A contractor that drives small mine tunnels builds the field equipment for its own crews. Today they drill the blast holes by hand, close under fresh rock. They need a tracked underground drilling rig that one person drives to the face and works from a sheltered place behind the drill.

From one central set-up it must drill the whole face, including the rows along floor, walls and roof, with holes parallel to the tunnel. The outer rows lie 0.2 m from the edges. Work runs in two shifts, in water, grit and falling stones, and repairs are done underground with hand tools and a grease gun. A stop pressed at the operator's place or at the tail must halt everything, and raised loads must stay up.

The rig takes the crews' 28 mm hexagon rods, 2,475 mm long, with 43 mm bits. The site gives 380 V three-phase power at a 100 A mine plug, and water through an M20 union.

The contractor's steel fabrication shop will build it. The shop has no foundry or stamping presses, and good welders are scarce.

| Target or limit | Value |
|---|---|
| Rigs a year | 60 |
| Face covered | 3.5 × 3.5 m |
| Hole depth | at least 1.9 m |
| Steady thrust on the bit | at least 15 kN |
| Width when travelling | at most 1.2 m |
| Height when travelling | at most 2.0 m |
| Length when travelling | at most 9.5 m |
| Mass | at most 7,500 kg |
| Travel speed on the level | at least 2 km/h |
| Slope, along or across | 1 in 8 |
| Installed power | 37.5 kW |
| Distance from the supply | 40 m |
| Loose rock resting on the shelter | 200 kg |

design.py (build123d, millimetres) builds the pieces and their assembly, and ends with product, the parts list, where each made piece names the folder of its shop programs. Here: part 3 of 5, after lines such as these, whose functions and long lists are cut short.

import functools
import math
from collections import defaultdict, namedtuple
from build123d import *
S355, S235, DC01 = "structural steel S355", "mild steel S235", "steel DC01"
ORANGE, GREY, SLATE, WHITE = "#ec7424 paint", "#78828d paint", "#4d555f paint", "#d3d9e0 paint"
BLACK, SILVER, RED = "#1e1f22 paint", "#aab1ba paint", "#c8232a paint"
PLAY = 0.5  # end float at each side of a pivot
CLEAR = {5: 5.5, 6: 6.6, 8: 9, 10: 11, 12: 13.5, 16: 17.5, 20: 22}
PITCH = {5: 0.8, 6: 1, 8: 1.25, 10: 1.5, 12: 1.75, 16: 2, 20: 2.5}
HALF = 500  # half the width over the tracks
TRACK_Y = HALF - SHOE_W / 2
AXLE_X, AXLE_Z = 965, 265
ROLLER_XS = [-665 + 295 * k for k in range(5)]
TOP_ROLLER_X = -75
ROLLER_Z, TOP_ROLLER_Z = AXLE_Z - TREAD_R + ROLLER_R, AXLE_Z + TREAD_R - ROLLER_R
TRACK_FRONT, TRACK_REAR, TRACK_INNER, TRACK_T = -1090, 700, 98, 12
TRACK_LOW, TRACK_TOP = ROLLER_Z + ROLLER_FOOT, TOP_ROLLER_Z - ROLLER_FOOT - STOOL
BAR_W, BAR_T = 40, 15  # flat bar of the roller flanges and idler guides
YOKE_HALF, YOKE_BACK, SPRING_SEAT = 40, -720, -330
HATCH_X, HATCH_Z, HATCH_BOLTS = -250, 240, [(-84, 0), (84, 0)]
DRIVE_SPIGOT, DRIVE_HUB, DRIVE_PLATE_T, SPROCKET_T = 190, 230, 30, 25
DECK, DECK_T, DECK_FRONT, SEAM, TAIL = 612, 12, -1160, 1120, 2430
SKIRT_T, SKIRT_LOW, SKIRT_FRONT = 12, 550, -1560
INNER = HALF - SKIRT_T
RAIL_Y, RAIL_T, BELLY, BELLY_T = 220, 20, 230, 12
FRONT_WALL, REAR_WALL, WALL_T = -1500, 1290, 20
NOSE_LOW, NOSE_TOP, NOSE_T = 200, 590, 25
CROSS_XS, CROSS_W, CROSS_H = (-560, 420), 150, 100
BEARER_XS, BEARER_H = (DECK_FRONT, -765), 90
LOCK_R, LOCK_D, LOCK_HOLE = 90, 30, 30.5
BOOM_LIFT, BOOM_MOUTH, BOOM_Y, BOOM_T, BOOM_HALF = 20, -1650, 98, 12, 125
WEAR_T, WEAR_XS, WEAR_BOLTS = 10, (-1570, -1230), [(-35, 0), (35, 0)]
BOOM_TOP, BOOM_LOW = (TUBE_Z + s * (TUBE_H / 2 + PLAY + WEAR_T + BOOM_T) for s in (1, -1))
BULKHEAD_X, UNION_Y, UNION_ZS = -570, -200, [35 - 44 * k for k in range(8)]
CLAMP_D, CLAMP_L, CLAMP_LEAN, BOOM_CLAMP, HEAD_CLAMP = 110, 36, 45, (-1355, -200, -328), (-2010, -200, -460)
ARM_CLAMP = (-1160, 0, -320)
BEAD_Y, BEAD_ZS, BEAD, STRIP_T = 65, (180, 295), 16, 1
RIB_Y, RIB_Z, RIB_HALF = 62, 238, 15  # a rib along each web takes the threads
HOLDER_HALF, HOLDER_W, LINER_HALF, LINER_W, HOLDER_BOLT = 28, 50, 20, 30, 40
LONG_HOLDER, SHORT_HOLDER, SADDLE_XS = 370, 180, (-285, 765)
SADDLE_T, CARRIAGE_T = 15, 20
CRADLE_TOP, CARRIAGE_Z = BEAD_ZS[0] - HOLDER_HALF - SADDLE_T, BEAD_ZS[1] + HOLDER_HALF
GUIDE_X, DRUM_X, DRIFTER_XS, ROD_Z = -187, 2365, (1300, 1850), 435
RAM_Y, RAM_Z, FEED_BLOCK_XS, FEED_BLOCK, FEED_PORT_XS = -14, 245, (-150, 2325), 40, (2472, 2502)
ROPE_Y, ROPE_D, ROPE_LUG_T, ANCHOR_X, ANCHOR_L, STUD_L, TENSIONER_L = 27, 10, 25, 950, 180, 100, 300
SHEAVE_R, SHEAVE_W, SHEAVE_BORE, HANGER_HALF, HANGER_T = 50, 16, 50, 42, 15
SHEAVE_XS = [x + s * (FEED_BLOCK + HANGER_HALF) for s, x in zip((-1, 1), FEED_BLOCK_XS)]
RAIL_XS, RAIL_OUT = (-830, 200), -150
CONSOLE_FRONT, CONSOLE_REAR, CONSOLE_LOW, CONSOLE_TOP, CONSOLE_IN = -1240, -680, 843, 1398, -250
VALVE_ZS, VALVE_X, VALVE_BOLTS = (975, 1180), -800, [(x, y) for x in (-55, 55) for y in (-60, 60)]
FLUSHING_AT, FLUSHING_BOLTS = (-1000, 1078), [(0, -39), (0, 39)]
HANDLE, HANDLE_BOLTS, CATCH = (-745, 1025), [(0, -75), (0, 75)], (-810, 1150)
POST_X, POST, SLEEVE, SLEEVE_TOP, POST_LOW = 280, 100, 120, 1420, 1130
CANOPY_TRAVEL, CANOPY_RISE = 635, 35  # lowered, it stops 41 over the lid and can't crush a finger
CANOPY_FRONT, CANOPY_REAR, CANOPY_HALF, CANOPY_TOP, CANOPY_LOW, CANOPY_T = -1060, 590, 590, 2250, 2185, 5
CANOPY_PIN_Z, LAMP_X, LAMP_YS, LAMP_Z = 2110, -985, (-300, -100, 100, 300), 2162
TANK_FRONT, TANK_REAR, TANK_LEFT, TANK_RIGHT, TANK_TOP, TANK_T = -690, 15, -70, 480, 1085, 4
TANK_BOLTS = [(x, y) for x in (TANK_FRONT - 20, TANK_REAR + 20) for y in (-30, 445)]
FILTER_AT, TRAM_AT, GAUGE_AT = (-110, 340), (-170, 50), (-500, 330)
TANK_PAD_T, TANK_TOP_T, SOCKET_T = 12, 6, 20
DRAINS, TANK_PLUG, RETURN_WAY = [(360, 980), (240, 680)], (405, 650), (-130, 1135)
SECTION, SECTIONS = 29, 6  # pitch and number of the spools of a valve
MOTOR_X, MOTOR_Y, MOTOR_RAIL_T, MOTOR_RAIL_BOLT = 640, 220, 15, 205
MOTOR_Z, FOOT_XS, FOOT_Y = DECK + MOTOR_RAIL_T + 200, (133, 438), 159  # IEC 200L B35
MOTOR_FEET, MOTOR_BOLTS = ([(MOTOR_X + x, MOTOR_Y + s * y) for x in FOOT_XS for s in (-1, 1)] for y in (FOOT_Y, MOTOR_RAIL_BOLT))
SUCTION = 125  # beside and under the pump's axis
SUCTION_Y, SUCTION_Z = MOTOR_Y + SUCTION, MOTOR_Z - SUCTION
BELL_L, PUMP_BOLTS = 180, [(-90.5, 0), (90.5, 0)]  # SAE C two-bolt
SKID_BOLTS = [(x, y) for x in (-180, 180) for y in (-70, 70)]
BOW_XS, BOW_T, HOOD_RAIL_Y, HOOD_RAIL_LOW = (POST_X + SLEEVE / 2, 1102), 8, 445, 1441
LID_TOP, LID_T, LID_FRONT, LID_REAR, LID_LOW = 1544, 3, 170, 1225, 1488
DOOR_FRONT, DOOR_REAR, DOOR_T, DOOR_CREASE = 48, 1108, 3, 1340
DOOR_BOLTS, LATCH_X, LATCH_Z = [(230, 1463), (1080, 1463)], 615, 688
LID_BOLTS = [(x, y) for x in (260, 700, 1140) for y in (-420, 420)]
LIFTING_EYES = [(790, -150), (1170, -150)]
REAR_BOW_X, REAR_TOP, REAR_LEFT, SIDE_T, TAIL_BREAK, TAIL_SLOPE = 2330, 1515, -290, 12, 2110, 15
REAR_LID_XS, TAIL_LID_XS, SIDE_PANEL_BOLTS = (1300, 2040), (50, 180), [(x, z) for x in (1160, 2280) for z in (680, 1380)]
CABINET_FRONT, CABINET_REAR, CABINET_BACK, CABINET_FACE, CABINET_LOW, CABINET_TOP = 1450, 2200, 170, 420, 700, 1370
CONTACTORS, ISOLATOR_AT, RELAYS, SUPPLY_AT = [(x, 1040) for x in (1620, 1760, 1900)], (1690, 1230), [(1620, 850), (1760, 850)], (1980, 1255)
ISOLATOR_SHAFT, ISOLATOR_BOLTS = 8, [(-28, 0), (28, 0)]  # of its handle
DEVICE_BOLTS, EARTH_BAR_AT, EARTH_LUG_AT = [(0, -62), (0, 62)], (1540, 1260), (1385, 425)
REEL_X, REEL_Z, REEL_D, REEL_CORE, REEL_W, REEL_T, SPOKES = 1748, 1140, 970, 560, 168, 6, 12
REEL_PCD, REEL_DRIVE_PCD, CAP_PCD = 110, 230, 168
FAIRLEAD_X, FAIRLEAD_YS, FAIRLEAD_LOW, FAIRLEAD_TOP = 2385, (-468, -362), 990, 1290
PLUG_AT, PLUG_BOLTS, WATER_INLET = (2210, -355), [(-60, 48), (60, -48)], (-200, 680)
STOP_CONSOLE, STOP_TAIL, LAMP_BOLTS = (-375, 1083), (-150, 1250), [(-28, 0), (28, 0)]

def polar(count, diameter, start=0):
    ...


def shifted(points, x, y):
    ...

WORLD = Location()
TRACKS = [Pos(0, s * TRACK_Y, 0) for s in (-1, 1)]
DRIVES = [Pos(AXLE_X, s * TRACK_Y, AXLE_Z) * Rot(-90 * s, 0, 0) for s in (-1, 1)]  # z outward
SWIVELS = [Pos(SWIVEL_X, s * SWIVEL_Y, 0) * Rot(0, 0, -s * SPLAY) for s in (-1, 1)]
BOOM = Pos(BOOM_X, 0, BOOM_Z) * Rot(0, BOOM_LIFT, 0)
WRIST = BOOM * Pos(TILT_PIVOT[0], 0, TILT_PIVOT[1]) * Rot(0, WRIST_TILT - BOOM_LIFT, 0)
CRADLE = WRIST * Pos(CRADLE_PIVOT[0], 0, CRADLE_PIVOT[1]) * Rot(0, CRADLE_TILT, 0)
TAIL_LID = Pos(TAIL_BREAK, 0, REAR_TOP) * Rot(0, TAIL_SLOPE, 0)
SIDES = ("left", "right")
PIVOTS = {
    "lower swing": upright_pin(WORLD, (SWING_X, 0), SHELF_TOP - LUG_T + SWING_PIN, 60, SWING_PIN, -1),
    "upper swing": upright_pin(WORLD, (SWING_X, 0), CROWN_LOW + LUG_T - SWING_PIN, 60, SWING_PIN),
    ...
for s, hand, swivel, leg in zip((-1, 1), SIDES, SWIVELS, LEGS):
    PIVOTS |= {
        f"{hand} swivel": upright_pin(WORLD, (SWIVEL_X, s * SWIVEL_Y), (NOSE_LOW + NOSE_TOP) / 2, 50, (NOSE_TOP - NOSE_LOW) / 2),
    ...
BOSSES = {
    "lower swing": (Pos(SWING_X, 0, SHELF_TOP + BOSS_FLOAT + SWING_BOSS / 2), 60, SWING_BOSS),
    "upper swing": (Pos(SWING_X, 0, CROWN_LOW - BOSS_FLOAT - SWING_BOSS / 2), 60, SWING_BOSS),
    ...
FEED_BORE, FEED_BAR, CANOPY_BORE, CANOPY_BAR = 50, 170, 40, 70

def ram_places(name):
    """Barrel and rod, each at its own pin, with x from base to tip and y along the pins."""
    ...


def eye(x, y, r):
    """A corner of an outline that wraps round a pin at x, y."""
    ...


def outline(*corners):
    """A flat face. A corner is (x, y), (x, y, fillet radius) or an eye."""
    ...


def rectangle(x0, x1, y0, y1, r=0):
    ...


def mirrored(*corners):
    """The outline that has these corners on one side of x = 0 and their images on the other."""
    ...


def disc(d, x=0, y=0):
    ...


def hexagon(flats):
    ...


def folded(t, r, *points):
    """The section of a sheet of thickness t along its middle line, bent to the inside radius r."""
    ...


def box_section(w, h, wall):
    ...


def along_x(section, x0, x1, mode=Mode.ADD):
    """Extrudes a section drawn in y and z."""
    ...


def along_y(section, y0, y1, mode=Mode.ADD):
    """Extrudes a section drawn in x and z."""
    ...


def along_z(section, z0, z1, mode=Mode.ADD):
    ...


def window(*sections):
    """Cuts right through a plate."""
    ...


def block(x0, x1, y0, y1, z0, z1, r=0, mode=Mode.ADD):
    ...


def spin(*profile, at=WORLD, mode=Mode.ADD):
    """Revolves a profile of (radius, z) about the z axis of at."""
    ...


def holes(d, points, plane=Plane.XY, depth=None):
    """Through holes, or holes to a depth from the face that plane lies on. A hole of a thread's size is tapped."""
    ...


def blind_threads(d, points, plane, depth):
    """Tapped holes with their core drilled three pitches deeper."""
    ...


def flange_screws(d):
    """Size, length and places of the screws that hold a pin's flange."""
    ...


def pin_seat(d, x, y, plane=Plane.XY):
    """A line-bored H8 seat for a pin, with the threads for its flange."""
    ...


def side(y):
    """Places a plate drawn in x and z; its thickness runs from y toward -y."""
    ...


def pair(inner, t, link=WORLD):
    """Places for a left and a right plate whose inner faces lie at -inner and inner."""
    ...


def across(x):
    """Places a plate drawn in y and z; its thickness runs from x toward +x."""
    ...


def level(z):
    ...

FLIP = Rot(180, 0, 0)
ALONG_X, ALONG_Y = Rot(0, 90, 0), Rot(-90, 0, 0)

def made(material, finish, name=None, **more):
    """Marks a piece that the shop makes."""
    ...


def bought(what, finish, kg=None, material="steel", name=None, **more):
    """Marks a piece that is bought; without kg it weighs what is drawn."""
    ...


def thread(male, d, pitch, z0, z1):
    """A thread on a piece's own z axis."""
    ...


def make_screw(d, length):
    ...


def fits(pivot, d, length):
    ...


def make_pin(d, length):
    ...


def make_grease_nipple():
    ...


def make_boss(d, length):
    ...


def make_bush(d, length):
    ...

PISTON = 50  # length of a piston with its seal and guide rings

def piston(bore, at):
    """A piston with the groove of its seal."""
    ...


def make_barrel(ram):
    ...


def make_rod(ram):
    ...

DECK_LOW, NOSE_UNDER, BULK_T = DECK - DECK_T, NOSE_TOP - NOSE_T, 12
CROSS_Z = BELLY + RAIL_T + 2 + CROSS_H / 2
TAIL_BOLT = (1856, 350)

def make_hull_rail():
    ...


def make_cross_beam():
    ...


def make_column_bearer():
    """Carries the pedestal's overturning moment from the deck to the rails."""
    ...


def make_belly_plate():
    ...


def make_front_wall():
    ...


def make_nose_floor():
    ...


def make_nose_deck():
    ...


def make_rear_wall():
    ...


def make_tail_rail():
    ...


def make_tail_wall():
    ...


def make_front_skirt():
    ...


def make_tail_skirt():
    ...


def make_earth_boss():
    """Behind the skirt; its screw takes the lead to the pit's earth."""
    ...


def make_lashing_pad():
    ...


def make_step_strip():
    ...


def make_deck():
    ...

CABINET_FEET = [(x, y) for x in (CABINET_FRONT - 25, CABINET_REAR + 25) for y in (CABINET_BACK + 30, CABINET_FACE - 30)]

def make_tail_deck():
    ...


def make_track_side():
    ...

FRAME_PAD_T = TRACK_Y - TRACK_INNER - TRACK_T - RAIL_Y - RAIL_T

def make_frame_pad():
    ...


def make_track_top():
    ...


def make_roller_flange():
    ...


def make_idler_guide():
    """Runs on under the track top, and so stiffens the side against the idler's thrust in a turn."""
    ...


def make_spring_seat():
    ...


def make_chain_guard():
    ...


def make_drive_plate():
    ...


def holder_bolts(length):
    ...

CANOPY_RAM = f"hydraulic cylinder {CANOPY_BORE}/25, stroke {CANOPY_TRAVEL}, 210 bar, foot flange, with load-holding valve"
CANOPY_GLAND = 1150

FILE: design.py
@bought(CANOPY_RAM, "chrome")
def make_canopy_rod():
    start = CANOPY_GLAND - PISTON - CANOPY_RISE
    with BuildPart() as part:
        along_z(disc(25), start, CANOPY_PIN_Z - 18)
        piston(CANOPY_BORE, Pos(0, 0, start))
        along_y(disc(56, 0, CANOPY_PIN_Z) - disc(30, 0, CANOPY_PIN_Z), -43, 43)
    return part.part


@made(S355, ORANGE)
def make_canopy_roof():
    y, z = CANOPY_HALF - CANOPY_T / 2, CANOPY_TOP - CANOPY_T / 2
    with BuildPart() as part:
        along_x(folded(CANOPY_T, 8, (-y, CANOPY_LOW), (-y, z), (y, z), (y, CANOPY_LOW)), CANOPY_FRONT, CANOPY_REAR)
        along_y(outline((CANOPY_FRONT, CANOPY_TOP - 16), (CANOPY_FRONT, CANOPY_LOW), (CANOPY_FRONT + 50, CANOPY_LOW)), -CANOPY_HALF, CANOPY_HALF, Mode.SUBTRACT)
    return part.part


@made(S355, SILVER)
def make_canopy_beam():
    with BuildPart() as part:
        along_x(box_section(60, 60, 5), LAMP_X + 6, CANOPY_REAR - 16)
    return part.part


@made(S355, SILVER)
def make_canopy_rib():
    y, top = CANOPY_HALF - CANOPY_T, CANOPY_TOP - CANOPY_T
    with BuildPart() as part:
        extrude(outline((POST / 2 + 60, CANOPY_LOW + 5), (y, CANOPY_LOW + 5), (y, top - 12), (y - 12, top), (POST / 2 + 60, top)), 6)
    return part.part


def canopy_end(*lower):
    y, top = CANOPY_HALF - CANOPY_T, CANOPY_TOP - CANOPY_T
    extrude(mirrored(*lower, (y, CANOPY_LOW), (y, top - 10), (y - 10, top)), 6)


@made(S355, SILVER)
def make_canopy_back():
    with BuildPart() as part:
        canopy_end()
    return part.part


@made(S355, SLATE)
def make_lamp_bar():
    low = LAMP_Z - 30
    with BuildPart() as part:
        canopy_end(*[p for y in LAMP_YS[2:] for p in ((y - 48, CANOPY_LOW), (y - 48, low, 8), (y + 48, low, 8), (y + 48, CANOPY_LOW))])
        holes(CLEAR[6], [p for y in LAMP_YS for p in shifted(LAMP_BOLTS, y, LAMP_Z)])
        holes(16.5, [(y, LAMP_Z) for y in LAMP_YS])
    return part.part


@made(S355, SILVER)
def make_canopy_cheek():
    with BuildPart() as part:
        extrude(outline((-58, CANOPY_LOW), (-58, CANOPY_PIN_Z - 10), (-35, CANOPY_PIN_Z - 45, 10), (35, CANOPY_PIN_Z - 45, 10), (58, CANOPY_PIN_Z - 10), (58, CANOPY_LOW)), 12)
        pin_seat(30, 0, CANOPY_PIN_Z)
    return part.part


LAMP = "LED work lamp 24 V 40 W"


@bought(LAMP, BLACK, kg=0.8, material="aluminium A380")
def make_lamp_body():
    with BuildPart() as part:
        along_z(rectangle(-45, 45, -45, 45, 14), 0, 25)
        along_z(rectangle(-50, 50, -50, 50, 16), 25, 58)
        along_z(rectangle(-42, 42, -42, 42, 10), 54, 58, Mode.SUBTRACT)
        holes(6, LAMP_BOLTS, Plane.XY, 14)
    return part.part


@bought(LAMP, "#f4f6f8 plastic", material="PC")
def make_lamp_lens():
    with BuildPart() as part:
        along_z(rectangle(-42, 42, -42, 42, 10), 54, 61)
    return part.part


# ---------------------------------------------------------------- Power pack
TANK_FLOOR, TANK_EAVES = DECK + 8, TANK_TOP - TANK_PAD_T - TANK_TOP_T
FILTER_BOLTS, GAUGE_BOLTS, SHIELD_BOLTS = polar(4, 150, 45), polar(2, 90), [(-280, y) for y in (240, 430)]


@made(S235, GREY)
def make_tank_floor():
    with BuildPart() as part:
        extrude(rectangle(TANK_FRONT - 40, TANK_REAR + 40, TANK_LEFT - 6, TANK_RIGHT + 6, 10), 8)
        holes(CLEAR[12], TANK_BOLTS)
    return part.part


@made(S235, "#8b9ab3 paint")
def make_tank_side():
    with BuildPart() as part:
        extrude(rectangle(TANK_FRONT, TANK_REAR, TANK_FLOOR, TANK_EAVES), TANK_T)
    return part.part


def tank_end():
    extrude(rectangle(TANK_LEFT + TANK_T, TANK_RIGHT - TANK_T, TANK_FLOOR, TANK_EAVES), TANK_T)


@made(S235, GREY)
def make_tank_front():
    with BuildPart() as part:
        tank_end()
    return part.part


@made(S235, GREY)
def make_tank_back():
    with BuildPart() as part:
        tank_end()
        holes(50, [(SUCTION_Y, SUCTION_Z)])
        holes(CLEAR[20], [*DRAINS, TANK_PLUG])
    return part.part


@made(S235, GREY)
def make_tank_socket():
    with BuildPart() as part:
        extrude(disc(45), SOCKET_T)
        holes(20, [(0, 0)])
    return part.part


@bought("magnetic drain plug M20 with bonded seal", "zinc steel", threads=[thread(True, 20, PITCH[20], 0, -SOCKET_T)])
def make_drain_plug():
    with BuildPart() as part:
        spin((0, -SOCKET_T), (10, -SOCKET_T), (10, 0), (14, 0), (14, 6), (0, 6))
        along_z(hexagon(10), -2, 6, Mode.SUBTRACT)
    return part.part


@made(S235, GREY)
def make_suction_stub():
    with BuildPart() as part:
        along_x(disc(50) - disc(42), -60, 35)
    return part.part


@made(S235, WHITE)
def make_tank_top():
    with BuildPart() as part:
        extrude(rectangle(TANK_FRONT - 6, TANK_REAR + 6, TANK_LEFT - 6, TANK_RIGHT + 6, 10), TANK_TOP_T)
        holes(112, [FILTER_AT])
        holes(42, [GAUGE_AT])
    return part.part


@made(S235, WHITE)
def make_tank_pad():
    """Takes the threads, so that no screw hole opens into the tank; it is welded round its edge and its two openings."""
    with BuildPart() as part:
        extrude(outline((-570, 255, 15), (-310, 195, 15), (-255, -35, 15), (-85, -35, 15), (-10, 195, 15), (-10, 472, 15), (-310, 472, 15), (-570, 405, 15)), TANK_PAD_T)
        holes(112, [FILTER_AT])
        holes(42, [GAUGE_AT])
        holes(10, shifted(FILTER_BOLTS, *FILTER_AT) + shifted(VALVE_BOLTS, *TRAM_AT))
        holes(8, shifted(GAUGE_BOLTS, *GAUGE_AT) + SHIELD_BOLTS)
    return part.part


@bought("tank-top return filter with flange seal, 10 micron, 160 L/min", "aluminium", kg=4, material="aluminium A356")
def make_return_filter():
    with BuildPart() as part:
        spin((0, -300), (55, -300), (55, 0), (90, 0), (90, 15), (60, 15), (60, 85, 10), (0, 85))
        holes(CLEAR[10], FILTER_BOLTS)
    return part.part


@bought("filler breather with flange seal, oil level and temperature switches, 24 V", BLACK, kg=0.8)
def make_tank_breather():
    with BuildPart() as part:
        spin((0, -260), (8, -260), (8, -60), (20, -60), (20, 0), (56, 0), (56, 6), (24, 6), (24, 40), (34, 40), (34, 85, 10), (0, 85))
        holes(CLEAR[8], GAUGE_BOLTS)
    return part.part


SPOOL_YS = [SECTION * (k - (SECTIONS - 1) / 2) for k in range(SECTIONS)]


@bought("hydraulic lever valve, 6 sections for tracks, outriggers, canopy and reel, two inlets with reliefs and carry-over, straight-travel section with 50:50 flow divider, 110 L/min", GREY, kg=11, material="cast iron")
def make_tramming_valve():
    with BuildPart() as part:
        block(-70, 70, -75, 75, 0, 15, 6)
        block(-42, 42, -115, 115, 15, 85, 6)
        for y in SPOOL_YS:
            spin((0, 80), (5, 80), (5, 115), (11, 120), (11, 145, 8), (0, 145), at=Pos(0, y, 0))
        holes(CLEAR[10], VALVE_BOLTS)
    return part.part


SHIELD = [(-255, TANK_TOP), (-255, 1215), (-85, 1440), (TANK_REAR, 1440)]
SHIELD_YS = (200, 470)


@made(DC01, WHITE)
def make_filter_shield():
    with BuildPart() as part:
        along_y(folded(3, 4, (-298, TANK_TOP + 1.5), (SHIELD[0][0], TANK_TOP + 1.5), *SHIELD[1:]), SHIELD_YS[0] + 3, SHIELD_YS[1])
        holes(CLEAR[8], SHIELD_BOLTS, Plane.XY.offset(TANK_TOP), 4)
    return part.part


@made(DC01, WHITE)
def make_shield_side():
    with BuildPart() as part:
        extrude(outline(*shifted(SHIELD, -2, 0), (TANK_REAR - 2, 1400), (-40, TANK_TOP)), 3)
        holes(34, [RETURN_WAY])
    return part.part


MAIN_MOTOR = "electric motor IEC 200L B35, 30 kW, 380 V, 1470 rpm"
TOWARD_PUMP = Rot(0, -90, 0)


def parallel_key(d, w, high, x0, x1, mode=Mode.ADD):
    """A parallel key on top of a shaft along x, or its keyway."""
    block(x0, x1, -w / 2, w / 2, d / 4, d / 2 + high, mode=mode)


@bought(MAIN_MOTOR, "#35608f paint", kg=180, material="cast iron")
def make_main_motor():
    """The flange lies on x = 0, the shaft along -x."""
    with BuildPart() as part:
        spin((30.05, -5), (150, -5), (150, 0), (198, 0), (198, 17), (150, 17), (150, 70), (170, 70), (170, 520), (192, 520), (192, 660, 40), (0, 660), (0, 650), (180, 650, 30), (180, 545),
             (30.05, 545), (30.05, 500.5), (140, 500.5), (140, 420), (105.7, 420), (105.7, 160), (140, 160), (140, 79.5), (30.05, 79.5), at=ALONG_X)
        along_x(Sketch([Rot(0, 0, a) * rectangle(160, 192, -3, 3) for a in range(-30, 211, 15)]), 80, 515)  # fins
        for y in (-FOOT_Y, FOOT_Y):
            along_x(outline((y * 1.2, -200), (y * 1.2, -176), (y * 0.85, -176), (y * 0.75, -115), (y * 0.55, -135), (y * 0.7, -200)), 100, 470)
        block(150, 370, -100, 100, 160, 290, 12)  # terminal box
        holes(18.5, shifted(MOTOR_FEET, -MOTOR_X, -MOTOR_Y), Plane.XY.offset(-200), 25)
        holes(16, polar(4, 350, 45), Plane.YZ, 18)
        holes(22, polar(12, 200) + polar(6, 100), Plane.YZ.offset(660), 11)  # air inlet
    return part.part


@bought(MAIN_MOTOR, "steel", kg=65)
def make_motor_rotor():
    with BuildPart() as part:
        spin((0, -110), (26.5, -110), (27.5, -109), (27.5, -6), (30, -6), (30, 80), (38, 80), (38, 160), (105, 160), (105, 420), (38, 420), (38, 500), (30, 500), (30, 560), (150, 560), (150, 566),
             (30, 566), (30, 625), (0, 625), at=ALONG_X)
        along_x(Sketch([Rot(0, 0, a) * rectangle(25, 150, -2, 2) for a in range(0, 360, 45)]), 566, 620)  # fan
        parallel_key(55, 16, 4, -105, -15)  # DIN 6885 16 x 10
    return part.part


@made(S355, GREY)
def make_motor_rail():
    """Screwed under the motor's feet on the bench, and to the deck from above."""
    with BuildPart() as part:
        block(-22.5, 22.5, -MOTOR_RAIL_BOLT - 13, MOTOR_RAIL_BOLT + 13, 0, MOTOR_RAIL_T)
        holes(CLEAR[16], [(0, -FOOT_Y), (0, FOOT_Y)])
        holes(CLEAR[10], [(0, -MOTOR_RAIL_BOLT), (0, MOTOR_RAIL_BOLT)])
    return part.part


@bought("bell housing 400 to SAE C, with jaw coupling", "aluminium", kg=16, material="aluminium A356")
def make_bell_housing():
    with BuildPart() as part:
        spin((150.1, 0), (198, 0), (198, 18), (158, 18), (110, BELL_L - 30), (110, BELL_L), (63.55, BELL_L), (63.55, BELL_L - 25), (95, BELL_L - 30), (145, 12), (150.1, 12), at=TOWARD_PUMP)
        holes(CLEAR[16], polar(4, 350, 45), Plane.YZ, 19)
        holes(16, PUMP_BOLTS, Plane.YZ.offset(-BELL_L), 24)
    return part.part


@bought("jaw coupling 55 to 32, 325 Nm", "blackened steel")
def make_jaw_coupling():
    with BuildPart() as part:
        spin((27.49, 50), (52, 50), (52, 108), (48, 108), (48, 124), (52, 124), (52, 150), (16, 150), (16, 112), (27.49, 112), at=TOWARD_PUMP)  # H7 on the m6 shaft
        parallel_key(55, 16, 4.3, -112, -50, Mode.SUBTRACT)
        parallel_key(32, 10, 3.3, -150, -112, Mode.SUBTRACT)
    return part.part


MAIN_PUMP = "tandem piston pump 45 + 28 cm3, SAE C, 220 bar, with 30 kW power regulator and suction manifold"


@bought(MAIN_PUMP, BLACK, kg=41, material="cast iron")
def make_main_pump():
    with BuildPart() as part:
        spin((0, -12), (63.5, -12), (63.5, 0), (0, 0), at=TOWARD_PUMP)
        along_x(outline(eye(-90.5, 0, 20), eye(0, -10, 70), eye(90.5, 0, 20), eye(0, 10, 70)), -20, 0)
        along_x(rectangle(-72, 72, -80, 80, 30), -200, -20)
        along_x(disc(110), -225, -200)
        along_x(rectangle(-62, 62, -68, 68, 25), -375, -225)
        block(-170, -70, -35, 35, 78, 125, 5)  # regulator
        along_x(outline(eye(45, -45, 32), eye(SUCTION, -SUCTION, 36)), -190, -110)
        along_x(disc(50, SUCTION, -SUCTION), -260, -190)
        holes(CLEAR[16], PUMP_BOLTS, Plane.YZ, 21)
        spin((0, -12), (17.55, -12), (17.55, 60), (58, 60), (58, 170.5), (17.55, 170.5), (17.55, 250), (50, 250), (50, 340.5), (0, 340.5), at=TOWARD_PUMP, mode=Mode.SUBTRACT)
    return part.part


@bought(MAIN_PUMP, "steel", kg=11)
def make_pump_shaft():
    """The through shaft with the cylinder blocks of both pumps."""
    with BuildPart() as part:
        spin((0, -62), (15, -62), (16, -61), (16, -14), (17.5, -14), (17.5, 60.5), (52, 60.5), (52, 170), (17.5, 170), (17.5, 250.5), (44, 250.5), (44, 340), (0, 340), at=TOWARD_PUMP)
        parallel_key(32, 10, 3, 18, 58)  # DIN 6885 10 x 8
    return part.part


def skid_plate():
    block(-200, 200, -90, 90, 0, 10, 10)
    holes(CLEAR[10], SKID_BOLTS)


@bought("water booster pump 4 kW, 380 V, 66 L/min, 1.2 MPa, with inlet pressure switch", "#35608f paint", kg=62, material="cast iron")
def make_water_pump():
    with BuildPart() as part:
        skid_plate()
        block(-125, 125, -45, 45, 10, 85, 10)
        spin((0, 10), (75, 10), (75, 330), (90, 330), (90, 390), (100, 390), (100, 680, 25), (0, 680))
    return part.part


@bought("shell-and-tube oil cooler 12 kW, water cooled", "#b0703c paint", kg=21)
def make_oil_cooler():
    with BuildPart() as part:
        skid_plate()
        for x in (-110, 90):
            block(x, x + 20, -45, 45, 10, 70)
        spin((0, -165), (62, -165, 25), (62, -130), (54, -130), (54, 130), (62, 130), (62, 165, 25), (0, 165), at=Pos(0, 0, 100) * ALONG_X)
    return part.part


@bought("air compressor 0.6 m3/min, 6 bar, 380 V 3 kW, with shank oiler", "#35608f paint", kg=68, material="cast iron")
def make_compressor():
    with BuildPart() as part:
        skid_plate()
        block(-150, 150, -55, 55, 10, 60)
        spin((0, -165), (90, -165, 20), (90, 60), (0, 60), at=Pos(0, 0, 130) * ALONG_X)
        block(60, 160, -70, 70, 50, 210, 15)
        spin((0, 200), (45, 200), *[p for z in range(215, 300, 20) for p in ((45, z), (62, z), (62, z + 8), (45, z + 8))], (45, 325), (0, 325), at=Pos(110, 0, 0))
    return part.part


# ---------------------------------------------------------------- Cabinet
CABINET_PLATE, FRAME_T, RIM_T, GASKET_T = CABINET_BACK + 8, 10, 4, 6
CABINET_DOOR_BOLTS = [(CABINET_FRONT - 12 + i * (CABINET_REAR - CABINET_FRONT + 24) / 3, CABINET_LOW - 12 + k * (CABINET_TOP - CABINET_LOW + 24) / 3)
                      for i in range(4) for k in range(4) if {i, k} & {0, 3}]

DEVICES = [ISOLATOR_AT, *CONTACTORS, *RELAYS, SUPPLY_AT, EARTH_BAR_AT]
GLANDS = [(CABINET_BACK + 90, 770 + 80 * k) for k in range(7)]


@made(S235, WHITE)
def make_cabinet_back():
    with BuildPart() as part:
        extrude(rectangle(CABINET_FRONT, CABINET_REAR, DECK + 6, CABINET_TOP), CABINET_PLATE - CABINET_BACK)
        holes(6, [p for at in DEVICES for p in shifted(DEVICE_BOLTS, *at)])
    return part.part


def cabinet_side(x, outward):
    """A side wall with a foot turned out."""
    wall = x - 2 * outward
    along_y(folded(4, 5, (wall + 50 * outward, DECK + 2), (wall, DECK + 2), (wall, CABINET_TOP)), CABINET_PLATE, CABINET_FACE)
    holes(CLEAR[10], [p for p in CABINET_FEET if abs(p[0] - x) < 50], Plane.XY.offset(DECK), 6)


@made(S235, WHITE)
def make_cabinet_front():
    with BuildPart() as part:
        cabinet_side(CABINET_FRONT, -1)
        holes(32.5, GLANDS, Plane.YZ.offset(CABINET_FRONT), 6)
    return part.part


@made(S235, WHITE)
def make_cabinet_rear():
    with BuildPart() as part:
        cabinet_side(CABINET_REAR, 1)
    return part.part


@made(S235, WHITE)
def make_cabinet_shelf():
    with BuildPart() as part:
        extrude(rectangle(CABINET_FRONT + 4, CABINET_REAR - 4, CABINET_PLATE, CABINET_FACE), 4)
    return part.part


def cabinet_edge(beyond, r=10):
    return rectangle(CABINET_FRONT - beyond, CABINET_REAR + beyond, CABINET_LOW - beyond, CABINET_TOP + beyond, r)


@made(S235, WHITE)
def make_cabinet_frame():
    """Its threads lie outside the box and the gasket."""
    with BuildPart() as part:
        extrude(cabinet_edge(25), FRAME_T)
        window(cabinet_edge(-32))
        holes(6, CABINET_DOOR_BOLTS)
    return part.part


@made(S235, WHITE)
def make_cabinet_rim():
    """The door is drawn down on it, and squeezes the gasket by a third."""
    with BuildPart() as part:
        extrude(cabinet_edge(25), RIM_T)
        window(cabinet_edge(-8))
        holes(CLEAR[6], CABINET_DOOR_BOLTS)
    return part.part


@bought("self-adhesive EPDM foam strip 15 x 6", "black rubber", material="EPDM foam")
def make_cabinet_gasket():
    with BuildPart() as part:
        extrude(cabinet_edge(-12, 20) - cabinet_edge(-27, 5), GASKET_T)
    return part.part


@made(DC01, WHITE)
def make_cabinet_door():
    with BuildPart() as part:
        extrude(cabinet_edge(25), 3)
        holes(CLEAR[6], CABINET_DOOR_BOLTS + shifted(ISOLATOR_BOLTS, *ISOLATOR_AT))
        holes(30, [ISOLATOR_AT])
    return part.part


def device(w, depth):
    block(-w / 2, w / 2, -72, 72, 0, 8, 4)
    block(-w / 2, w / 2, -52, 52, 8, depth, 4)
    holes(CLEAR[6], DEVICE_BOLTS)


@bought("isolating circuit breaker 100 A, 380 V, with earth-fault trip, rotary drive and door shaft", "#2a2c30 plastic", kg=1.6, material="PA6-GF30 V0")
def make_isolator():
    half = ISOLATOR_SHAFT / 2
    with BuildPart() as part:
        device(105, 85)
        along_z(disc(40), 85, 110)
        block(-half, half, -half, half, 110, CABINET_FACE + FRAME_T + RIM_T - CABINET_PLATE + 15)
    return part.part


@bought("door-coupling rotary handle, IP65, with door interlock, for three padlocks", "#c8232a plastic", kg=0.2, material="PA6-GF30 V0")
def make_isolator_handle():
    half = ISOLATOR_SHAFT / 2 + 0.1
    with BuildPart() as part:
        block(-38, 38, -38, 38, 0, 12, 6)
        along_z(disc(50), 12, 18)
        block(-9, 9, -45, 45, 18, 33, 6)
        block(-half, half, -half, half, 0, 15, mode=Mode.SUBTRACT)
        holes(6, ISOLATOR_BOLTS, Plane.XY, 9)
    return part.part


@bought("contactor 65 A, 380 V, coil 24 V", "#b9bdc2 plastic", kg=1.2, material="PA6-GF30 V0")
def make_contactor():
    with BuildPart() as part:
        device(75, 115)
    return part.part


@bought("motor starter 4 kW, 380 V: protective breaker and contactor, coil 24 V", "#b9bdc2 plastic", kg=0.9, material="PA6-GF30 V0")
def make_motor_starter():
    with BuildPart() as part:
        device(55, 130)
    return part.part


@bought("motor protection relay 60 A: overload and phase sequence", "#b9bdc2 plastic", kg=0.5, material="PA6-GF30 V0")
def make_motor_relay():
    with BuildPart() as part:
        device(55, 100)
    return part.part


@bought("safety relay 24 V, two channels, with monitored start", "#d8b21c plastic", kg=0.3, material="PA6-GF30 V0")
def make_stop_relay():
    with BuildPart() as part:
        device(55, 100)
    return part.part


@bought("earth terminal bar, 8 ways to 25 mm2", "brass", kg=0.3, material="brass C360")
def make_earth_bar():
    with BuildPart() as part:
        device(20, 22)
    return part.part


@bought("cable lug 16 mm2 for M10, with toothed washer", "zinc steel", material="copper")
def make_earth_lug():
    with BuildPart() as part:
        block(-10, 10, -22, 10, 0, 4, 3)
        along_y(disc(10, 0, 5.5), -40, -18)
        holes(10.5, [(0, 0)])
    return part.part


@bought("power supply 380 V to 24 V 20 A, fused", "aluminium", kg=1.8, material="aluminium 5052-H32")
def make_power_supply():
    with BuildPart() as part:
        device(110, 125)
    return part.part


@bought("cable gland M32 x 1.5, IP68, with strain relief and an insert to suit its cables", BLACK, material="PA6", threads=[thread(True, 32, 1.5, 0, -12)])
def make_cable_gland():
    with BuildPart() as part:
        spin((13, -12), (16, -12), (16, 0), (17.5, 0), (17.5, 28, 4), (13, 28))
        along_z(hexagon(36) - disc(26), 0, 6)
    return part.part


@bought("gland lock nut M32 x 1.5", BLACK, material="PA6", threads=[thread(False, 32, 1.5, 0, 7)])
def make_gland_nut():
    with BuildPart() as part:
        extrude(hexagon(41), 7)
        holes(32, [(0, 0)])
    return part.part


# ---------------------------------------------------------------- Hood
LID_UNDER = LID_TOP - LID_T
BOW_HALF = HALF - DOOR_T - 12


def bow(top):
    """A portal across the deck that carries the hood's two rails."""
    extrude(mirrored((BOW_HALF, DECK), (BOW_HALF, DOOR_CREASE), (HOOD_RAIL_Y - 8, HOOD_RAIL_LOW), (300, HOOD_RAIL_LOW), (250, top)), BOW_T)


@made(S355, GREY)
def make_front_bow():
    with BuildPart() as part:
        bow(SLEEVE_TOP - 10)
        window(rectangle(85, HALF + 60, DECK - 60, 1150, 40))  # the pump comes out through the right door
        window(rectangle(-400, -110, 1300, 1375, 15), rectangle(110, 400, 1300, 1375, 15))
    return part.part


@made(S355, ORANGE)
def make_middle_bow():
    with BuildPart() as part:
        bow(SLEEVE_TOP - 10)
        window(rectangle(-240, 440, DECK - 60, 1300, 40))
    return part.part


@made(S355, ORANGE)
def make_hood_rail():
    with BuildPart() as part:
        along_x(box_section(50, 100, 8), LID_FRONT + 25, LID_REAR - 25)
        holes(8, [(x, 0) for x, y in LID_BOLTS if y > 0], Plane.XY.offset(50), 10)
        holes(8, [(x, z - HOOD_RAIL_LOW - 50) for x, z in DOOR_BOLTS], Plane.XZ)
    return part.part


def pan(x0, x1, y0, y1, top, low, t=LID_T):
    """A lid with a flange folded down on all four sides."""
    z, edge, corner = top - t / 2, t / 2, 2 * t + 1.5
    along_x(folded(t, t, (y0 + edge, low), (y0 + edge, z), (y1 - edge, z), (y1 - edge, low)), x0 + corner, x1 - corner)
    along_y(folded(t, t, (x0 + edge, low), (x0 + edge, z), (x1 - edge, z), (x1 - edge, low)), y0 + corner, y1 - corner)


@made(DC01, WHITE)
def make_hood_lid():
    y = HOOD_RAIL_Y + 8
    with BuildPart() as part:
        pan(LID_FRONT, LID_REAR, -y, y, LID_TOP, LID_LOW)
        block(LID_FRONT - 30, POST_X + 72, -80, 80, LID_LOW - 1, LID_TOP + 1, 10, Mode.SUBTRACT)  # clears the canopy post
        holes(CLEAR[8], LID_BOLTS, Plane.XY.offset(LID_TOP), 5)
        holes(CLEAR[12], LIFTING_EYES, Plane.XY.offset(LID_TOP), 5)
    return part.part


@bought("eye bolt DIN 580 M12", GREY, threads=[thread(True, 12, PITCH[12], 0, -20.5)])
def make_eye_bolt():
    """Lifts the lid only."""
    with BuildPart() as part:
        with Locations(Pos(0, 0, 26) * Rot(90, 0, 0)):
            Torus(21, 6)
        split(bisect_by=Plane.XY.offset(2))
        spin((0, -20.5), (6, -20.5), (6, 0), (15, 0), (13, 10), (0, 10))
    return part.part


def door(s):
    """A side door of the hood; s is -1 on the left."""
    out, top = s * (HALF - DOOR_T / 2), s * (HOOD_RAIL_Y + DOOR_T / 2)
    face = Plane.XZ.offset(-out)
    along_x(folded(DOOR_T, 4, (out, DECK + 4), (out, DOOR_CREASE), (top, 1440), (top, LID_LOW - 4)), DOOR_FRONT, DOOR_REAR)
    along_y(outline((DOOR_FRONT - 1, 1180), (DOOR_FRONT + 42, DOOR_CREASE - 8), (DOOR_FRONT + 42, LID_TOP), (DOOR_FRONT - 1, LID_TOP)), -HALF, HALF, Mode.SUBTRACT)
    along_y(rectangle(750, 1015, 1242, 1282, 20) + disc(90, 982, 1170), out - 5, out + 5, Mode.SUBTRACT)  # sight windows
    along_y(rectangle(LATCH_X - 24, LATCH_X + 24, LATCH_Z - 32, LATCH_Z + 32, 4), out - 5, out + 5, Mode.SUBTRACT)
    holes(CLEAR[8], DOOR_BOLTS, Plane.XZ.offset(-top), 5)
    holes(CLEAR[6], shifted(LATCH_BOLTS, LATCH_X, LATCH_Z), face, 5)


LATCH_BOLTS = [(0, -48), (0, 48)]


@made(DC01, ORANGE)
def make_left_door():
    with BuildPart() as part:
        door(-1)
    return part.part


@made(DC01, ORANGE)
def make_right_door():
    with BuildPart() as part:
        door(1)
    return part.part


@bought("flush compression latch 75 x 125", BLACK, kg=0.35, material="zinc")
def make_door_latch():
    with BuildPart() as part:
        block(-37, 37, -62, 62, 0, 9, 8)
        block(-23, 23, -31, 31, -30, 0, 4)
        block(-20, 20, -28, 28, 5, 9, 4, Mode.SUBTRACT)
        holes(6, LATCH_BOLTS, Plane.XY, 8)
        holes(6, [(0, 0)], Plane.XY.offset(-30), 12)
    return part.part


@made(S235, "zinc steel")
def make_latch_tongue():
    with BuildPart() as part:
        extrude(rectangle(-12, 12, -68, 12, 6), 5)
        holes(CLEAR[6], [(0, 0)])
    return part.part


@made(S355, GREY)
def make_latch_keeper():
    with BuildPart() as part:
        extrude(rectangle(LATCH_X - 40, LATCH_X + 40, DECK, LATCH_Z - 56), 8)
    return part.part


REAR_FRONT, REAR_UNDER = BOW_XS[1] + BOW_T, REAR_TOP - LID_T
REAR_RIGHT = HOOD_RAIL_Y + 25
REAR_LID_YS = (REAR_LEFT + SIDE_T / 2, REAR_RIGHT - SIDE_T / 2)


def rear_side():
    """A side wall of the rear hood, with threads in its top edge for the two lids."""
    fall = math.tan(math.radians(TAIL_SLOPE))
    knee = TAIL_BREAK - LID_T * math.tan(math.radians(TAIL_SLOPE / 2))
    extrude(outline((REAR_FRONT, DECK), (REAR_BOW_X, DECK), (REAR_BOW_X, REAR_UNDER - (REAR_BOW_X - knee) * fall), (knee, REAR_UNDER), (LID_REAR + 30, REAR_UNDER), (LID_REAR + 10, 1420), (REAR_FRONT, 1420)), SIDE_T)
    edge = Pos(0, 0, SIDE_T / 2) * Rot(-90, 0, 0)
    blind_threads(6, [(x, 0) for x in REAR_LID_XS], Plane(edge * Pos(0, 0, REAR_UNDER)), 14)
    blind_threads(6, [(x, 0) for x in TAIL_LID_XS], Plane(edge * TAIL_LID * Pos(0, 0, -LID_T)), 14)


@made(S355, ORANGE)
def make_reel_wall():
    with BuildPart() as part:
        rear_side()
        holes(172, [(REEL_X, REEL_Z)])
        holes(12, shifted(polar(6, REEL_DRIVE_PCD), REEL_X, REEL_Z))
        window(rectangle(1170, 1480, 660, 1000, 40))
        holes(40, [(2255, TAIL_LAMP[1])])  # lamp cable
    return part.part


@made(S355, ORANGE)
def make_cabinet_wall():
    with BuildPart() as part:
        rear_side()
        window(rectangle(1200, 2250, 665, 1402, 20))
        holes(8, SIDE_PANEL_BOLTS)
    return part.part


@made(DC01, ORANGE)
def make_side_panel():
    with BuildPart() as part:
        extrude(rectangle(REAR_FRONT + 15, REAR_BOW_X - 15, DECK + 20, 1416, 10), 3)
        holes(CLEAR[8], SIDE_PANEL_BOLTS)
        window(*[rectangle(1220, 1420, z, z + 18, 9) for z in range(720, 1040, 40)])  # motor air
        holes(160, [ISOLATOR_AT])  # a hand reaches the isolator's handle
    return part.part


TAIL_LAMP = (-410, 1365)


@made(S355, "#c4492a paint")
def make_rear_bow():
    with BuildPart() as part:
        extrude(outline((-440, DECK), (REAR_RIGHT, DECK), (REAR_RIGHT, 1440), (-465, 1440), (-465, 1320), (REAR_LEFT - 10, 1320), (REAR_LEFT - 10, 910), (-440, 910)), BOW_T)
        window(*[rectangle(0, 380, z, z + 22, 11) for z in range(760, 1320, 55)])  # cooling air
        holes(CLEAR[6], shifted(LAMP_BOLTS, *TAIL_LAMP) + shifted(LAMP_BOLTS, *STOP_TAIL))
        holes(16.5, [TAIL_LAMP, STOP_TAIL])
        holes(CLEAR[20], [WATER_INLET])
    return part.part


@made(DC01, WHITE)
def make_rear_lid():
    y0, y1 = REAR_LEFT - 6, REAR_RIGHT + 6
    with BuildPart() as part:
        z = REAR_TOP - LID_T / 2
        along_x(folded(LID_T, LID_T, (y0, REAR_TOP - 38), (y0, z), (y1, z), (y1, REAR_TOP - 38)), LID_REAR + 5, TAIL_BREAK - 4)
        holes(CLEAR[6], [(x, y) for x in REAR_LID_XS for y in REAR_LID_YS], Plane.XY.offset(REAR_TOP), 5)
    return part.part


@made(DC01, WHITE)
def make_tail_lid():
    y = REAR_RIGHT + 6
    with BuildPart() as part:
        along_x(folded(LID_T, LID_T, (-y, -38), (-y, -LID_T / 2), (y, -LID_T / 2), (y, -38)), 12, 350)
        holes(CLEAR[6], [(x, y) for x in TAIL_LID_XS for y in REAR_LID_YS], Plane.XY, 5)
    return part.part


# ---------------------------------------------------------------- Cable reel
REEL_BACK = 2 * REEL_T + REEL_W  # from the outer face to the drive's flange
REEL_SEAT = HALF + REAR_LEFT + SIDE_T


def reel_flange():
    """A disc, twelve spokes and a rim."""
    extrude(disc(REEL_D), REEL_T)
    with BuildSketch(mode=Mode.PRIVATE) as gaps:
        add(disc(REEL_D - 56) - disc(REEL_CORE + 10))
        with PolarLocations(REEL_D / 2 - 100, SPOKES, 20):
            Rectangle(260, 28, mode=Mode.SUBTRACT)
    window(*gaps.faces())


@made(S355, ORANGE)
def make_outer_flange():
    with BuildPart() as part:
        reel_flange()
        holes(140, [(0, 0)])
        holes(6, polar(3, CAP_PCD))
    return part.part


@made(S355, ORANGE)
def make_inner_flange():
    with BuildPart() as part:
        reel_flange()
        holes(50, [(0, 0)])
        holes(CLEAR[12], polar(6, REEL_PCD))
    return part.part


@made(S235, ORANGE)
def make_reel_core():
    with BuildPart() as part:
        along_z(disc(REEL_CORE) - disc(REEL_CORE - 10), 0, REEL_W)
        holes(45, [(0, REEL_W - 45)], Plane.YZ.offset(-REEL_CORE / 2), 12)  # cable entry
    return part.part


@made(S235, "#3d3f43 paint")
def make_hub_cap():
    with BuildPart() as part:
        extrude(disc(190), 4)
        holes(CLEAR[6], polar(3, CAP_PCD))
    return part.part


@bought("trailing cable 3 x 25 + 16 mm2, 0.66/1.14 kV, 48 m", "#d2a83c rubber", kg=105, material="rubber CR")
def make_cable_coil():
    d, inner, outer = 40, REEL_CORE / 2, REEL_CORE / 2 + 200
    zs, rs = [REEL_W / 2 + d * k for k in range(-2, 3)], [inner + d * k for k in range(6)]
    rim = [(r, zs[0] + 9) for r in rs[:-1]] + [(outer - 14, z) for z in zs[1:-1]] + [(r, zs[-1] - 9) for r in rs[-2::-1]]
    with BuildSketch(Plane.XZ) as turns:
        with BuildLine():
            for a, b in zip(rim, rim[1:]):
                SagittaArc(a, b, -13 if math.dist(a, b) > d - 1 else -17)
            Line(rim[-1], rim[0])
        make_face()
    with BuildPart() as part:
        revolve(turns.sketch, Axis.Z)
    return part.part


@bought("mains plug for mines, 4 x 100 A, 1.14 kV, in its parking cradle", BLACK, kg=4, material="aluminium A356")
def make_supply_plug():
    with BuildPart() as part:
        block(-75, 75, -60, 60, 0, 8, 10)
        spin((0, -110), (22, -110), (22, -75), (32, -50), (32, 45), (38, 45), (38, 100, 6), (0, 100), at=Pos(0, 0, 38.5) * ALONG_X)
        holes(CLEAR[8], PLUG_BOLTS)
    return part.part


REEL_DRIVE = "reel drive 400 Nm: orbit motor, bearings and slip ring 4 x 100 A"


@bought(REEL_DRIVE, SLATE, kg=26)
def make_reel_motor():
    with BuildPart() as part:
        spin((30.05, 20), (85, 20), (85, 0), (130, 0), (130, -13), (85, -13), (85, -110), (100, -110), (100, -250, 15), (0, -250), (0, -100.5), (42.5, -100.5), (42.5, -79.5), (30.05, -79.5))
        holes(CLEAR[12], polar(6, REEL_DRIVE_PCD))
    return part.part


@bought(REEL_DRIVE, "steel", kg=6)
def make_reel_shaft():
    face = REEL_SEAT - REEL_BACK
    with BuildPart() as part:
        spin((0, -100), (42, -100), (42, -80), (30, -80), (30, 20.5), (72, 20.5), (72, face), (24.9, face), (24.9, face + 5), (0, face + 5))
        holes(12, polar(6, REEL_PCD), Plane.XY.offset(face), 20)
    return part.part


@made(S355, ORANGE)
def make_fairlead_post():
    with BuildPart() as part:
        extrude(outline((2245, DECK), (2310, DECK), (2310, FAIRLEAD_LOW - 60), (2345, FAIRLEAD_LOW - 15), (2345, FAIRLEAD_TOP + 26, 8), (2292, FAIRLEAD_TOP + 26, 8), (2262, 900)), 12)
    return part.part


@made(S355, ORANGE)
def make_fairlead_arm():
    with BuildPart() as part:
        extrude(outline((2295, -INNER), (FAIRLEAD_X + 35, -INNER, 8), (FAIRLEAD_X + 35, REAR_LEFT - 10, 8), (REAR_BOW_X, REAR_LEFT - 10), (REAR_BOW_X, REAR_LEFT), (2295, REAR_LEFT)), 12)
        holes(CLEAR[10], [(FAIRLEAD_X, y) for y in FAIRLEAD_YS])
    return part.part


GUIDE_ROLLER = "conveyor roller 50, axle tapped M10"


@bought(GUIDE_ROLLER, "zinc steel")
def make_fairlead_axle():
    length = FAIRLEAD_TOP - FAIRLEAD_LOW
    with BuildPart() as part:
        along_z(disc(17), 0, length)
        for z in (0, length):
            holes(10, [(0, 0)], Plane.XY.offset(z), 18)
    return part.part


@bought(GUIDE_ROLLER, SLATE, kg=1.1)
def make_fairlead_roller():
    with BuildPart() as part:
        along_z(disc(50) - disc(17.1), PLAY, FAIRLEAD_TOP - FAIRLEAD_LOW - PLAY)
    return part.part


# ---------------------------------------------------------------- Placing the copies
PIECES, COPIES, PIN_LENGTHS, TAGS = {}, {}, {}, defaultdict(list)


def each(make, places, *sizes, tag=None):
    """Copies of a piece, numbered in the order of the assembly. A tag names a set of them for the steps."""
    name, shape, copies = make.title.format(*sizes), make(*sizes), []
    PIECES[name] = (make, sizes)
    for place in places:
        copy = f"{name}-{len(TAGS[name]) + 1}"
        copies.append(place * shape)
        COPIES[copy] = (place, copies[-1])
        for key in {name, copy, tag or name}:
            TAGS[key].append(copy)
    return copies


def sets(make, *sizes, **tagged):
    return [copy for tag, places in tagged.items() for copy in each(make, places, *sizes, tag=tag.replace("_", " "))]


def screws(d, length, make=make_screw, **tagged):
    return sets(make, d, length, **{f"{tag} screws": places for tag, places in tagged.items()})


def pins(d, length):
    names = [name for name, p in PIVOTS.items() if fits(p, d, length)]
    PIN_LENGTHS.update(dict.fromkeys(names, length))
    return [copy for name in names for copy in each(make_pin, [PIVOTS[name].place], d, length, tag=f"{name} pin")]


def pin_screws(d, length):
    flanges = {name: flange_screws(p.d) for name, p in PIVOTS.items()}
    return screws(d, length, **{f"{name} pin": on(PIVOTS[name].place, points, d) for name, (size, _, points) in flanges.items() if size == d})


def nipples():
    return [copy for name, p in PIVOTS.items() for copy in each(make_grease_nipple, [p.place * level(-PIN_LENGTHS[name]) * FLIP], tag=f"{name} nipple")]


def bosses(d, length):
    return [copy for name, (place, *size) in BOSSES.items() if size == [d, length] for copy in each(make_boss, [place], d, length, tag=f"{name} boss")]


def bushes(d, length):
    ends = {name: [place * turn * level(span / 2) for turn in (WORLD, FLIP)] for name, (place, size, span) in BOSSES.items() if (size, min(size, span / 2 - 5)) == (d, length)}
    return [copy for name, places in ends.items() for copy in each(make_bush, places, d, length, tag=f"{name} bushes")]


def barrels(ram, *names):
    return [copy for name in names for copy in each(make_barrel, ram_places(name)[:1], ram, tag=f"{name} barrel")]


def rods(ram, *names):
    return [copy for name in names for copy in each(make_rod, ram_places(name)[1:], ram, tag=f"{name} rod")]


def on(place, points, z=0, turn=WORLD):
    return [place * Pos(x, y, z) * turn for x, y in points]


def under(place, points, z=0):
    return on(place, points, z, FLIP)


def in_each(links, *places):
    return [link * place for link in links for place in places]


def holder_places(xs, z):
    """A holder on the left and on the right bead at each x, its y outward."""
    return [CRADLE * Pos(x, s * BEAD_Y, z) * Rot(0, 0, 90 - 90 * s) for x in xs for s in (-1, 1)]


def holder_screws(places, length, turn=WORLD):
    return in_each(places, *[Pos(x, HOLDER_BOLT) * turn * level(HOLDER_HALF) for x in holder_bolts(length)])


def liner_screws(places):
    return in_each(places, Pos(0, HOLDER_W) * ALONG_Y)


ROLLERS = in_each(TRACKS, *[Pos(x, 0, ROLLER_Z) for x in ROLLER_XS], Pos(TOP_ROLLER_X, 0, TOP_ROLLER_Z) * FLIP)
IDLERS = in_each(TRACKS, Pos(-AXLE_X, 0, AXLE_Z))
SPROCKETS = [DRIVES[0], DRIVES[1] * Rot(0, 0, 180)]
FLANGE_BARS = [Pos(0, TRACK_INNER - BAR_W / 2, TRACK_LOW), Pos(0, BAR_W / 2 - TRACK_INNER, TRACK_LOW + BAR_T) * FLIP]
HATCHES = [Pos(HATCH_X, s * (TRACK_Y + TRACK_INNER + TRACK_T), HATCH_Z) * Rot(-90 * s, 0, 0) for s in (-1, 1)]
SADDLE_HOLDERS = holder_places(SADDLE_XS, BEAD_ZS[0])
GUIDE_HOLDERS, DRUM_HOLDERS, DRIFTER_HOLDERS = (holder_places(xs, BEAD_ZS[1]) for xs in ([GUIDE_X], [DRUM_X], DRIFTER_XS))
ROD_LINE, CARRIAGE_TOP = CRADLE * level(ROD_Z), CARRIAGE_Z + CARRIAGE_T
DRUM_AXLE = CRADLE * Pos(DRUM_X + 15, 0, CARRIAGE_TOP)
SHEAVES = [CRADLE * Pos(x, ROPE_Y, RAM_Z) * ALONG_Y * Rot(0, 0, 90 * s) for s, x in zip((-1, 1), SHEAVE_XS)]
WEAR_FACES = (BOOM_LOW + BOOM_T, BOOM_TOP - BOOM_T - WEAR_T)
RAIL_FEET = on(CRADLE * side(-RIB_Y), [(x, RIB_Z) for x in RAIL_XS])
ANCHOR_ENDS = [CRADLE * Pos(ANCHOR_X + s * ANCHOR_L / 2, ROPE_Y, RAM_Z - SHEAVE_R) * Rot(0, 90 * s, 0) for s in (-1, 1)]
LUG_ENDS = [CRADLE * Pos(x + s * ROPE_LUG_T / 2 + ROPE_LUG_T / 2, ROPE_Y, RAM_Z + SHEAVE_R) * Rot(0, 90 * s, 0) for s, x in zip((-1, 1), DRIFTER_XS)]
UNIONS, INLET = on(BOOM * across(BULKHEAD_X), [(UNION_Y, z) for z in UNION_ZS]), across(REAR_BOW_X) * Pos(WATER_INLET)
POST_LINE, MOTOR_FACE = Pos(POST_X, 0, 0), Pos(MOTOR_X, MOTOR_Y, MOTOR_Z)
PUMP_FACE = MOTOR_FACE * Pos(-BELL_L, 0, 0)
LAMPS = under(across(LAMP_X), [(y, LAMP_Z) for y in LAMP_YS])
REAR_LAMP, TAIL_STOP = on(across(REAR_BOW_X + BOW_T), [TAIL_LAMP, STOP_TAIL])
CONSOLE_STOP = across(CONSOLE_REAR - 1) * Pos(*STOP_CONSOLE)
VALVES = on(side(CONSOLE_IN - 6), [(VALVE_X, z) for z in VALVE_ZS])
CONSOLE_FITTINGS = [(HANDLE, HANDLE_BOLTS), (CATCH, [(-24, 0), (24, 0)])]
LATCHES = [Pos(LATCH_X, s * HALF, LATCH_Z) * Rot(90, 0, 0) * Rot(0, 90 + 90 * s, 0) for s in (-1, 1)]
FLUSHING = side(CONSOLE_IN - 6) * Pos(FLUSHING_AT)
PANEL, CABINET_DOOR = side(CABINET_PLATE), side(CABINET_FACE + FRAME_T + RIM_T + 3)
REEL_MOTOR = Pos(REEL_X, REAR_LEFT + SIDE_T, REEL_Z) * Rot(90, 0, 0)
FAIRLEADS = on(level(FAIRLEAD_LOW), [(FAIRLEAD_X, y) for y in FAIRLEAD_YS])
RINGS = [BOOM * Pos(BOOM_CLAMP) * Rot(0, -CLAMP_LEAN, 0), BOOM * Pos(HEAD_CLAMP), WRIST * Pos(ARM_CLAMP)]
LOCKS = in_each(SWIVELS, Pos(-LOCK_R, 0, NOSE_TOP))
JACKS = [f"{hand} jack" for hand in SIDES]


if __name__ == "__main__":
    assembly = Compound(children=[
        *each(make_belly_plate, [level(BELLY)]),  # Belly plate
        *each(make_hull_rail, pair(RAIL_Y, RAIL_T)),  # Hull rail
        *each(make_cross_beam, [Pos(x, 0, CROSS_Z) for x in CROSS_XS]),  # Cross beam
        *each(make_column_bearer, [Pos(x, 0, DECK_LOW) for x in BEARER_XS]),  # Column bearer
        *each(make_front_wall, [across(FRONT_WALL)]),  # Front wall
        *each(make_nose_floor, [level(NOSE_LOW)]),  # Nose floor
        *each(make_nose_deck, [level(NOSE_UNDER)]),  # Nose deck
        *each(make_rear_wall, [across(REAR_WALL)]),  # Rear wall
        *each(make_tail_rail, pair(RAIL_Y, RAIL_T)),  # Tail rail
        *each(make_tail_wall, [across(TAIL - WALL_T)]),  # Tail wall
        *each(make_deck, [level(DECK_LOW)]),  # Deck
        *each(make_tail_deck, [level(DECK_LOW)]),  # Tail deck
        *each(make_front_skirt, pair(INNER, SKIRT_T)),  # Front skirt
        *each(make_tail_skirt, pair(INNER, SKIRT_T)),  # Tail skirt
        *each(make_earth_boss, [place * Pos(TAIL_BOLT) for place in pair(INNER - SOCKET_T, SOCKET_T)]),  # Earth boss
        *each(make_lashing_pad, pair(HALF, 10)),  # Lashing pad
        *each(make_step_strip, [side(-HALF)]),  # Step strip
        *each(make_track_side, in_each(TRACKS, *pair(TRACK_INNER, TRACK_T))),  # Track side
        *each(make_frame_pad, [place for x in CROSS_XS for place in pair(RAIL_Y + RAIL_T, FRAME_PAD_T, Pos(x, 0, 0))]),  # Frame pad
        *each(make_track_top, in_each(TRACKS, level(TRACK_TOP - TRACK_T))),  # Track top
        *each(make_roller_flange, in_each(TRACKS, *FLANGE_BARS)),  # Roller flange
        *each(make_idler_guide, in_each(TRACKS, *[Pos(0, s * (TRACK_INNER - BAR_W / 2), z) for s in (-1, 1) for z in (AXLE_Z - YOKE_HALF - BAR_T, AXLE_Z + YOKE_HALF)])),  # Idler guide
        *each(make_spring_seat, in_each(TRACKS, across(SPRING_SEAT))),  # Spring seat
        *each(make_chain_guard, in_each(TRACKS, *pair(TRACK_INNER - 10, 10))),  # Chain guard
        *each(make_drive_plate, pair(TRACK_Y - TRACK_INNER, DRIVE_PLATE_T)),  # Drive plate
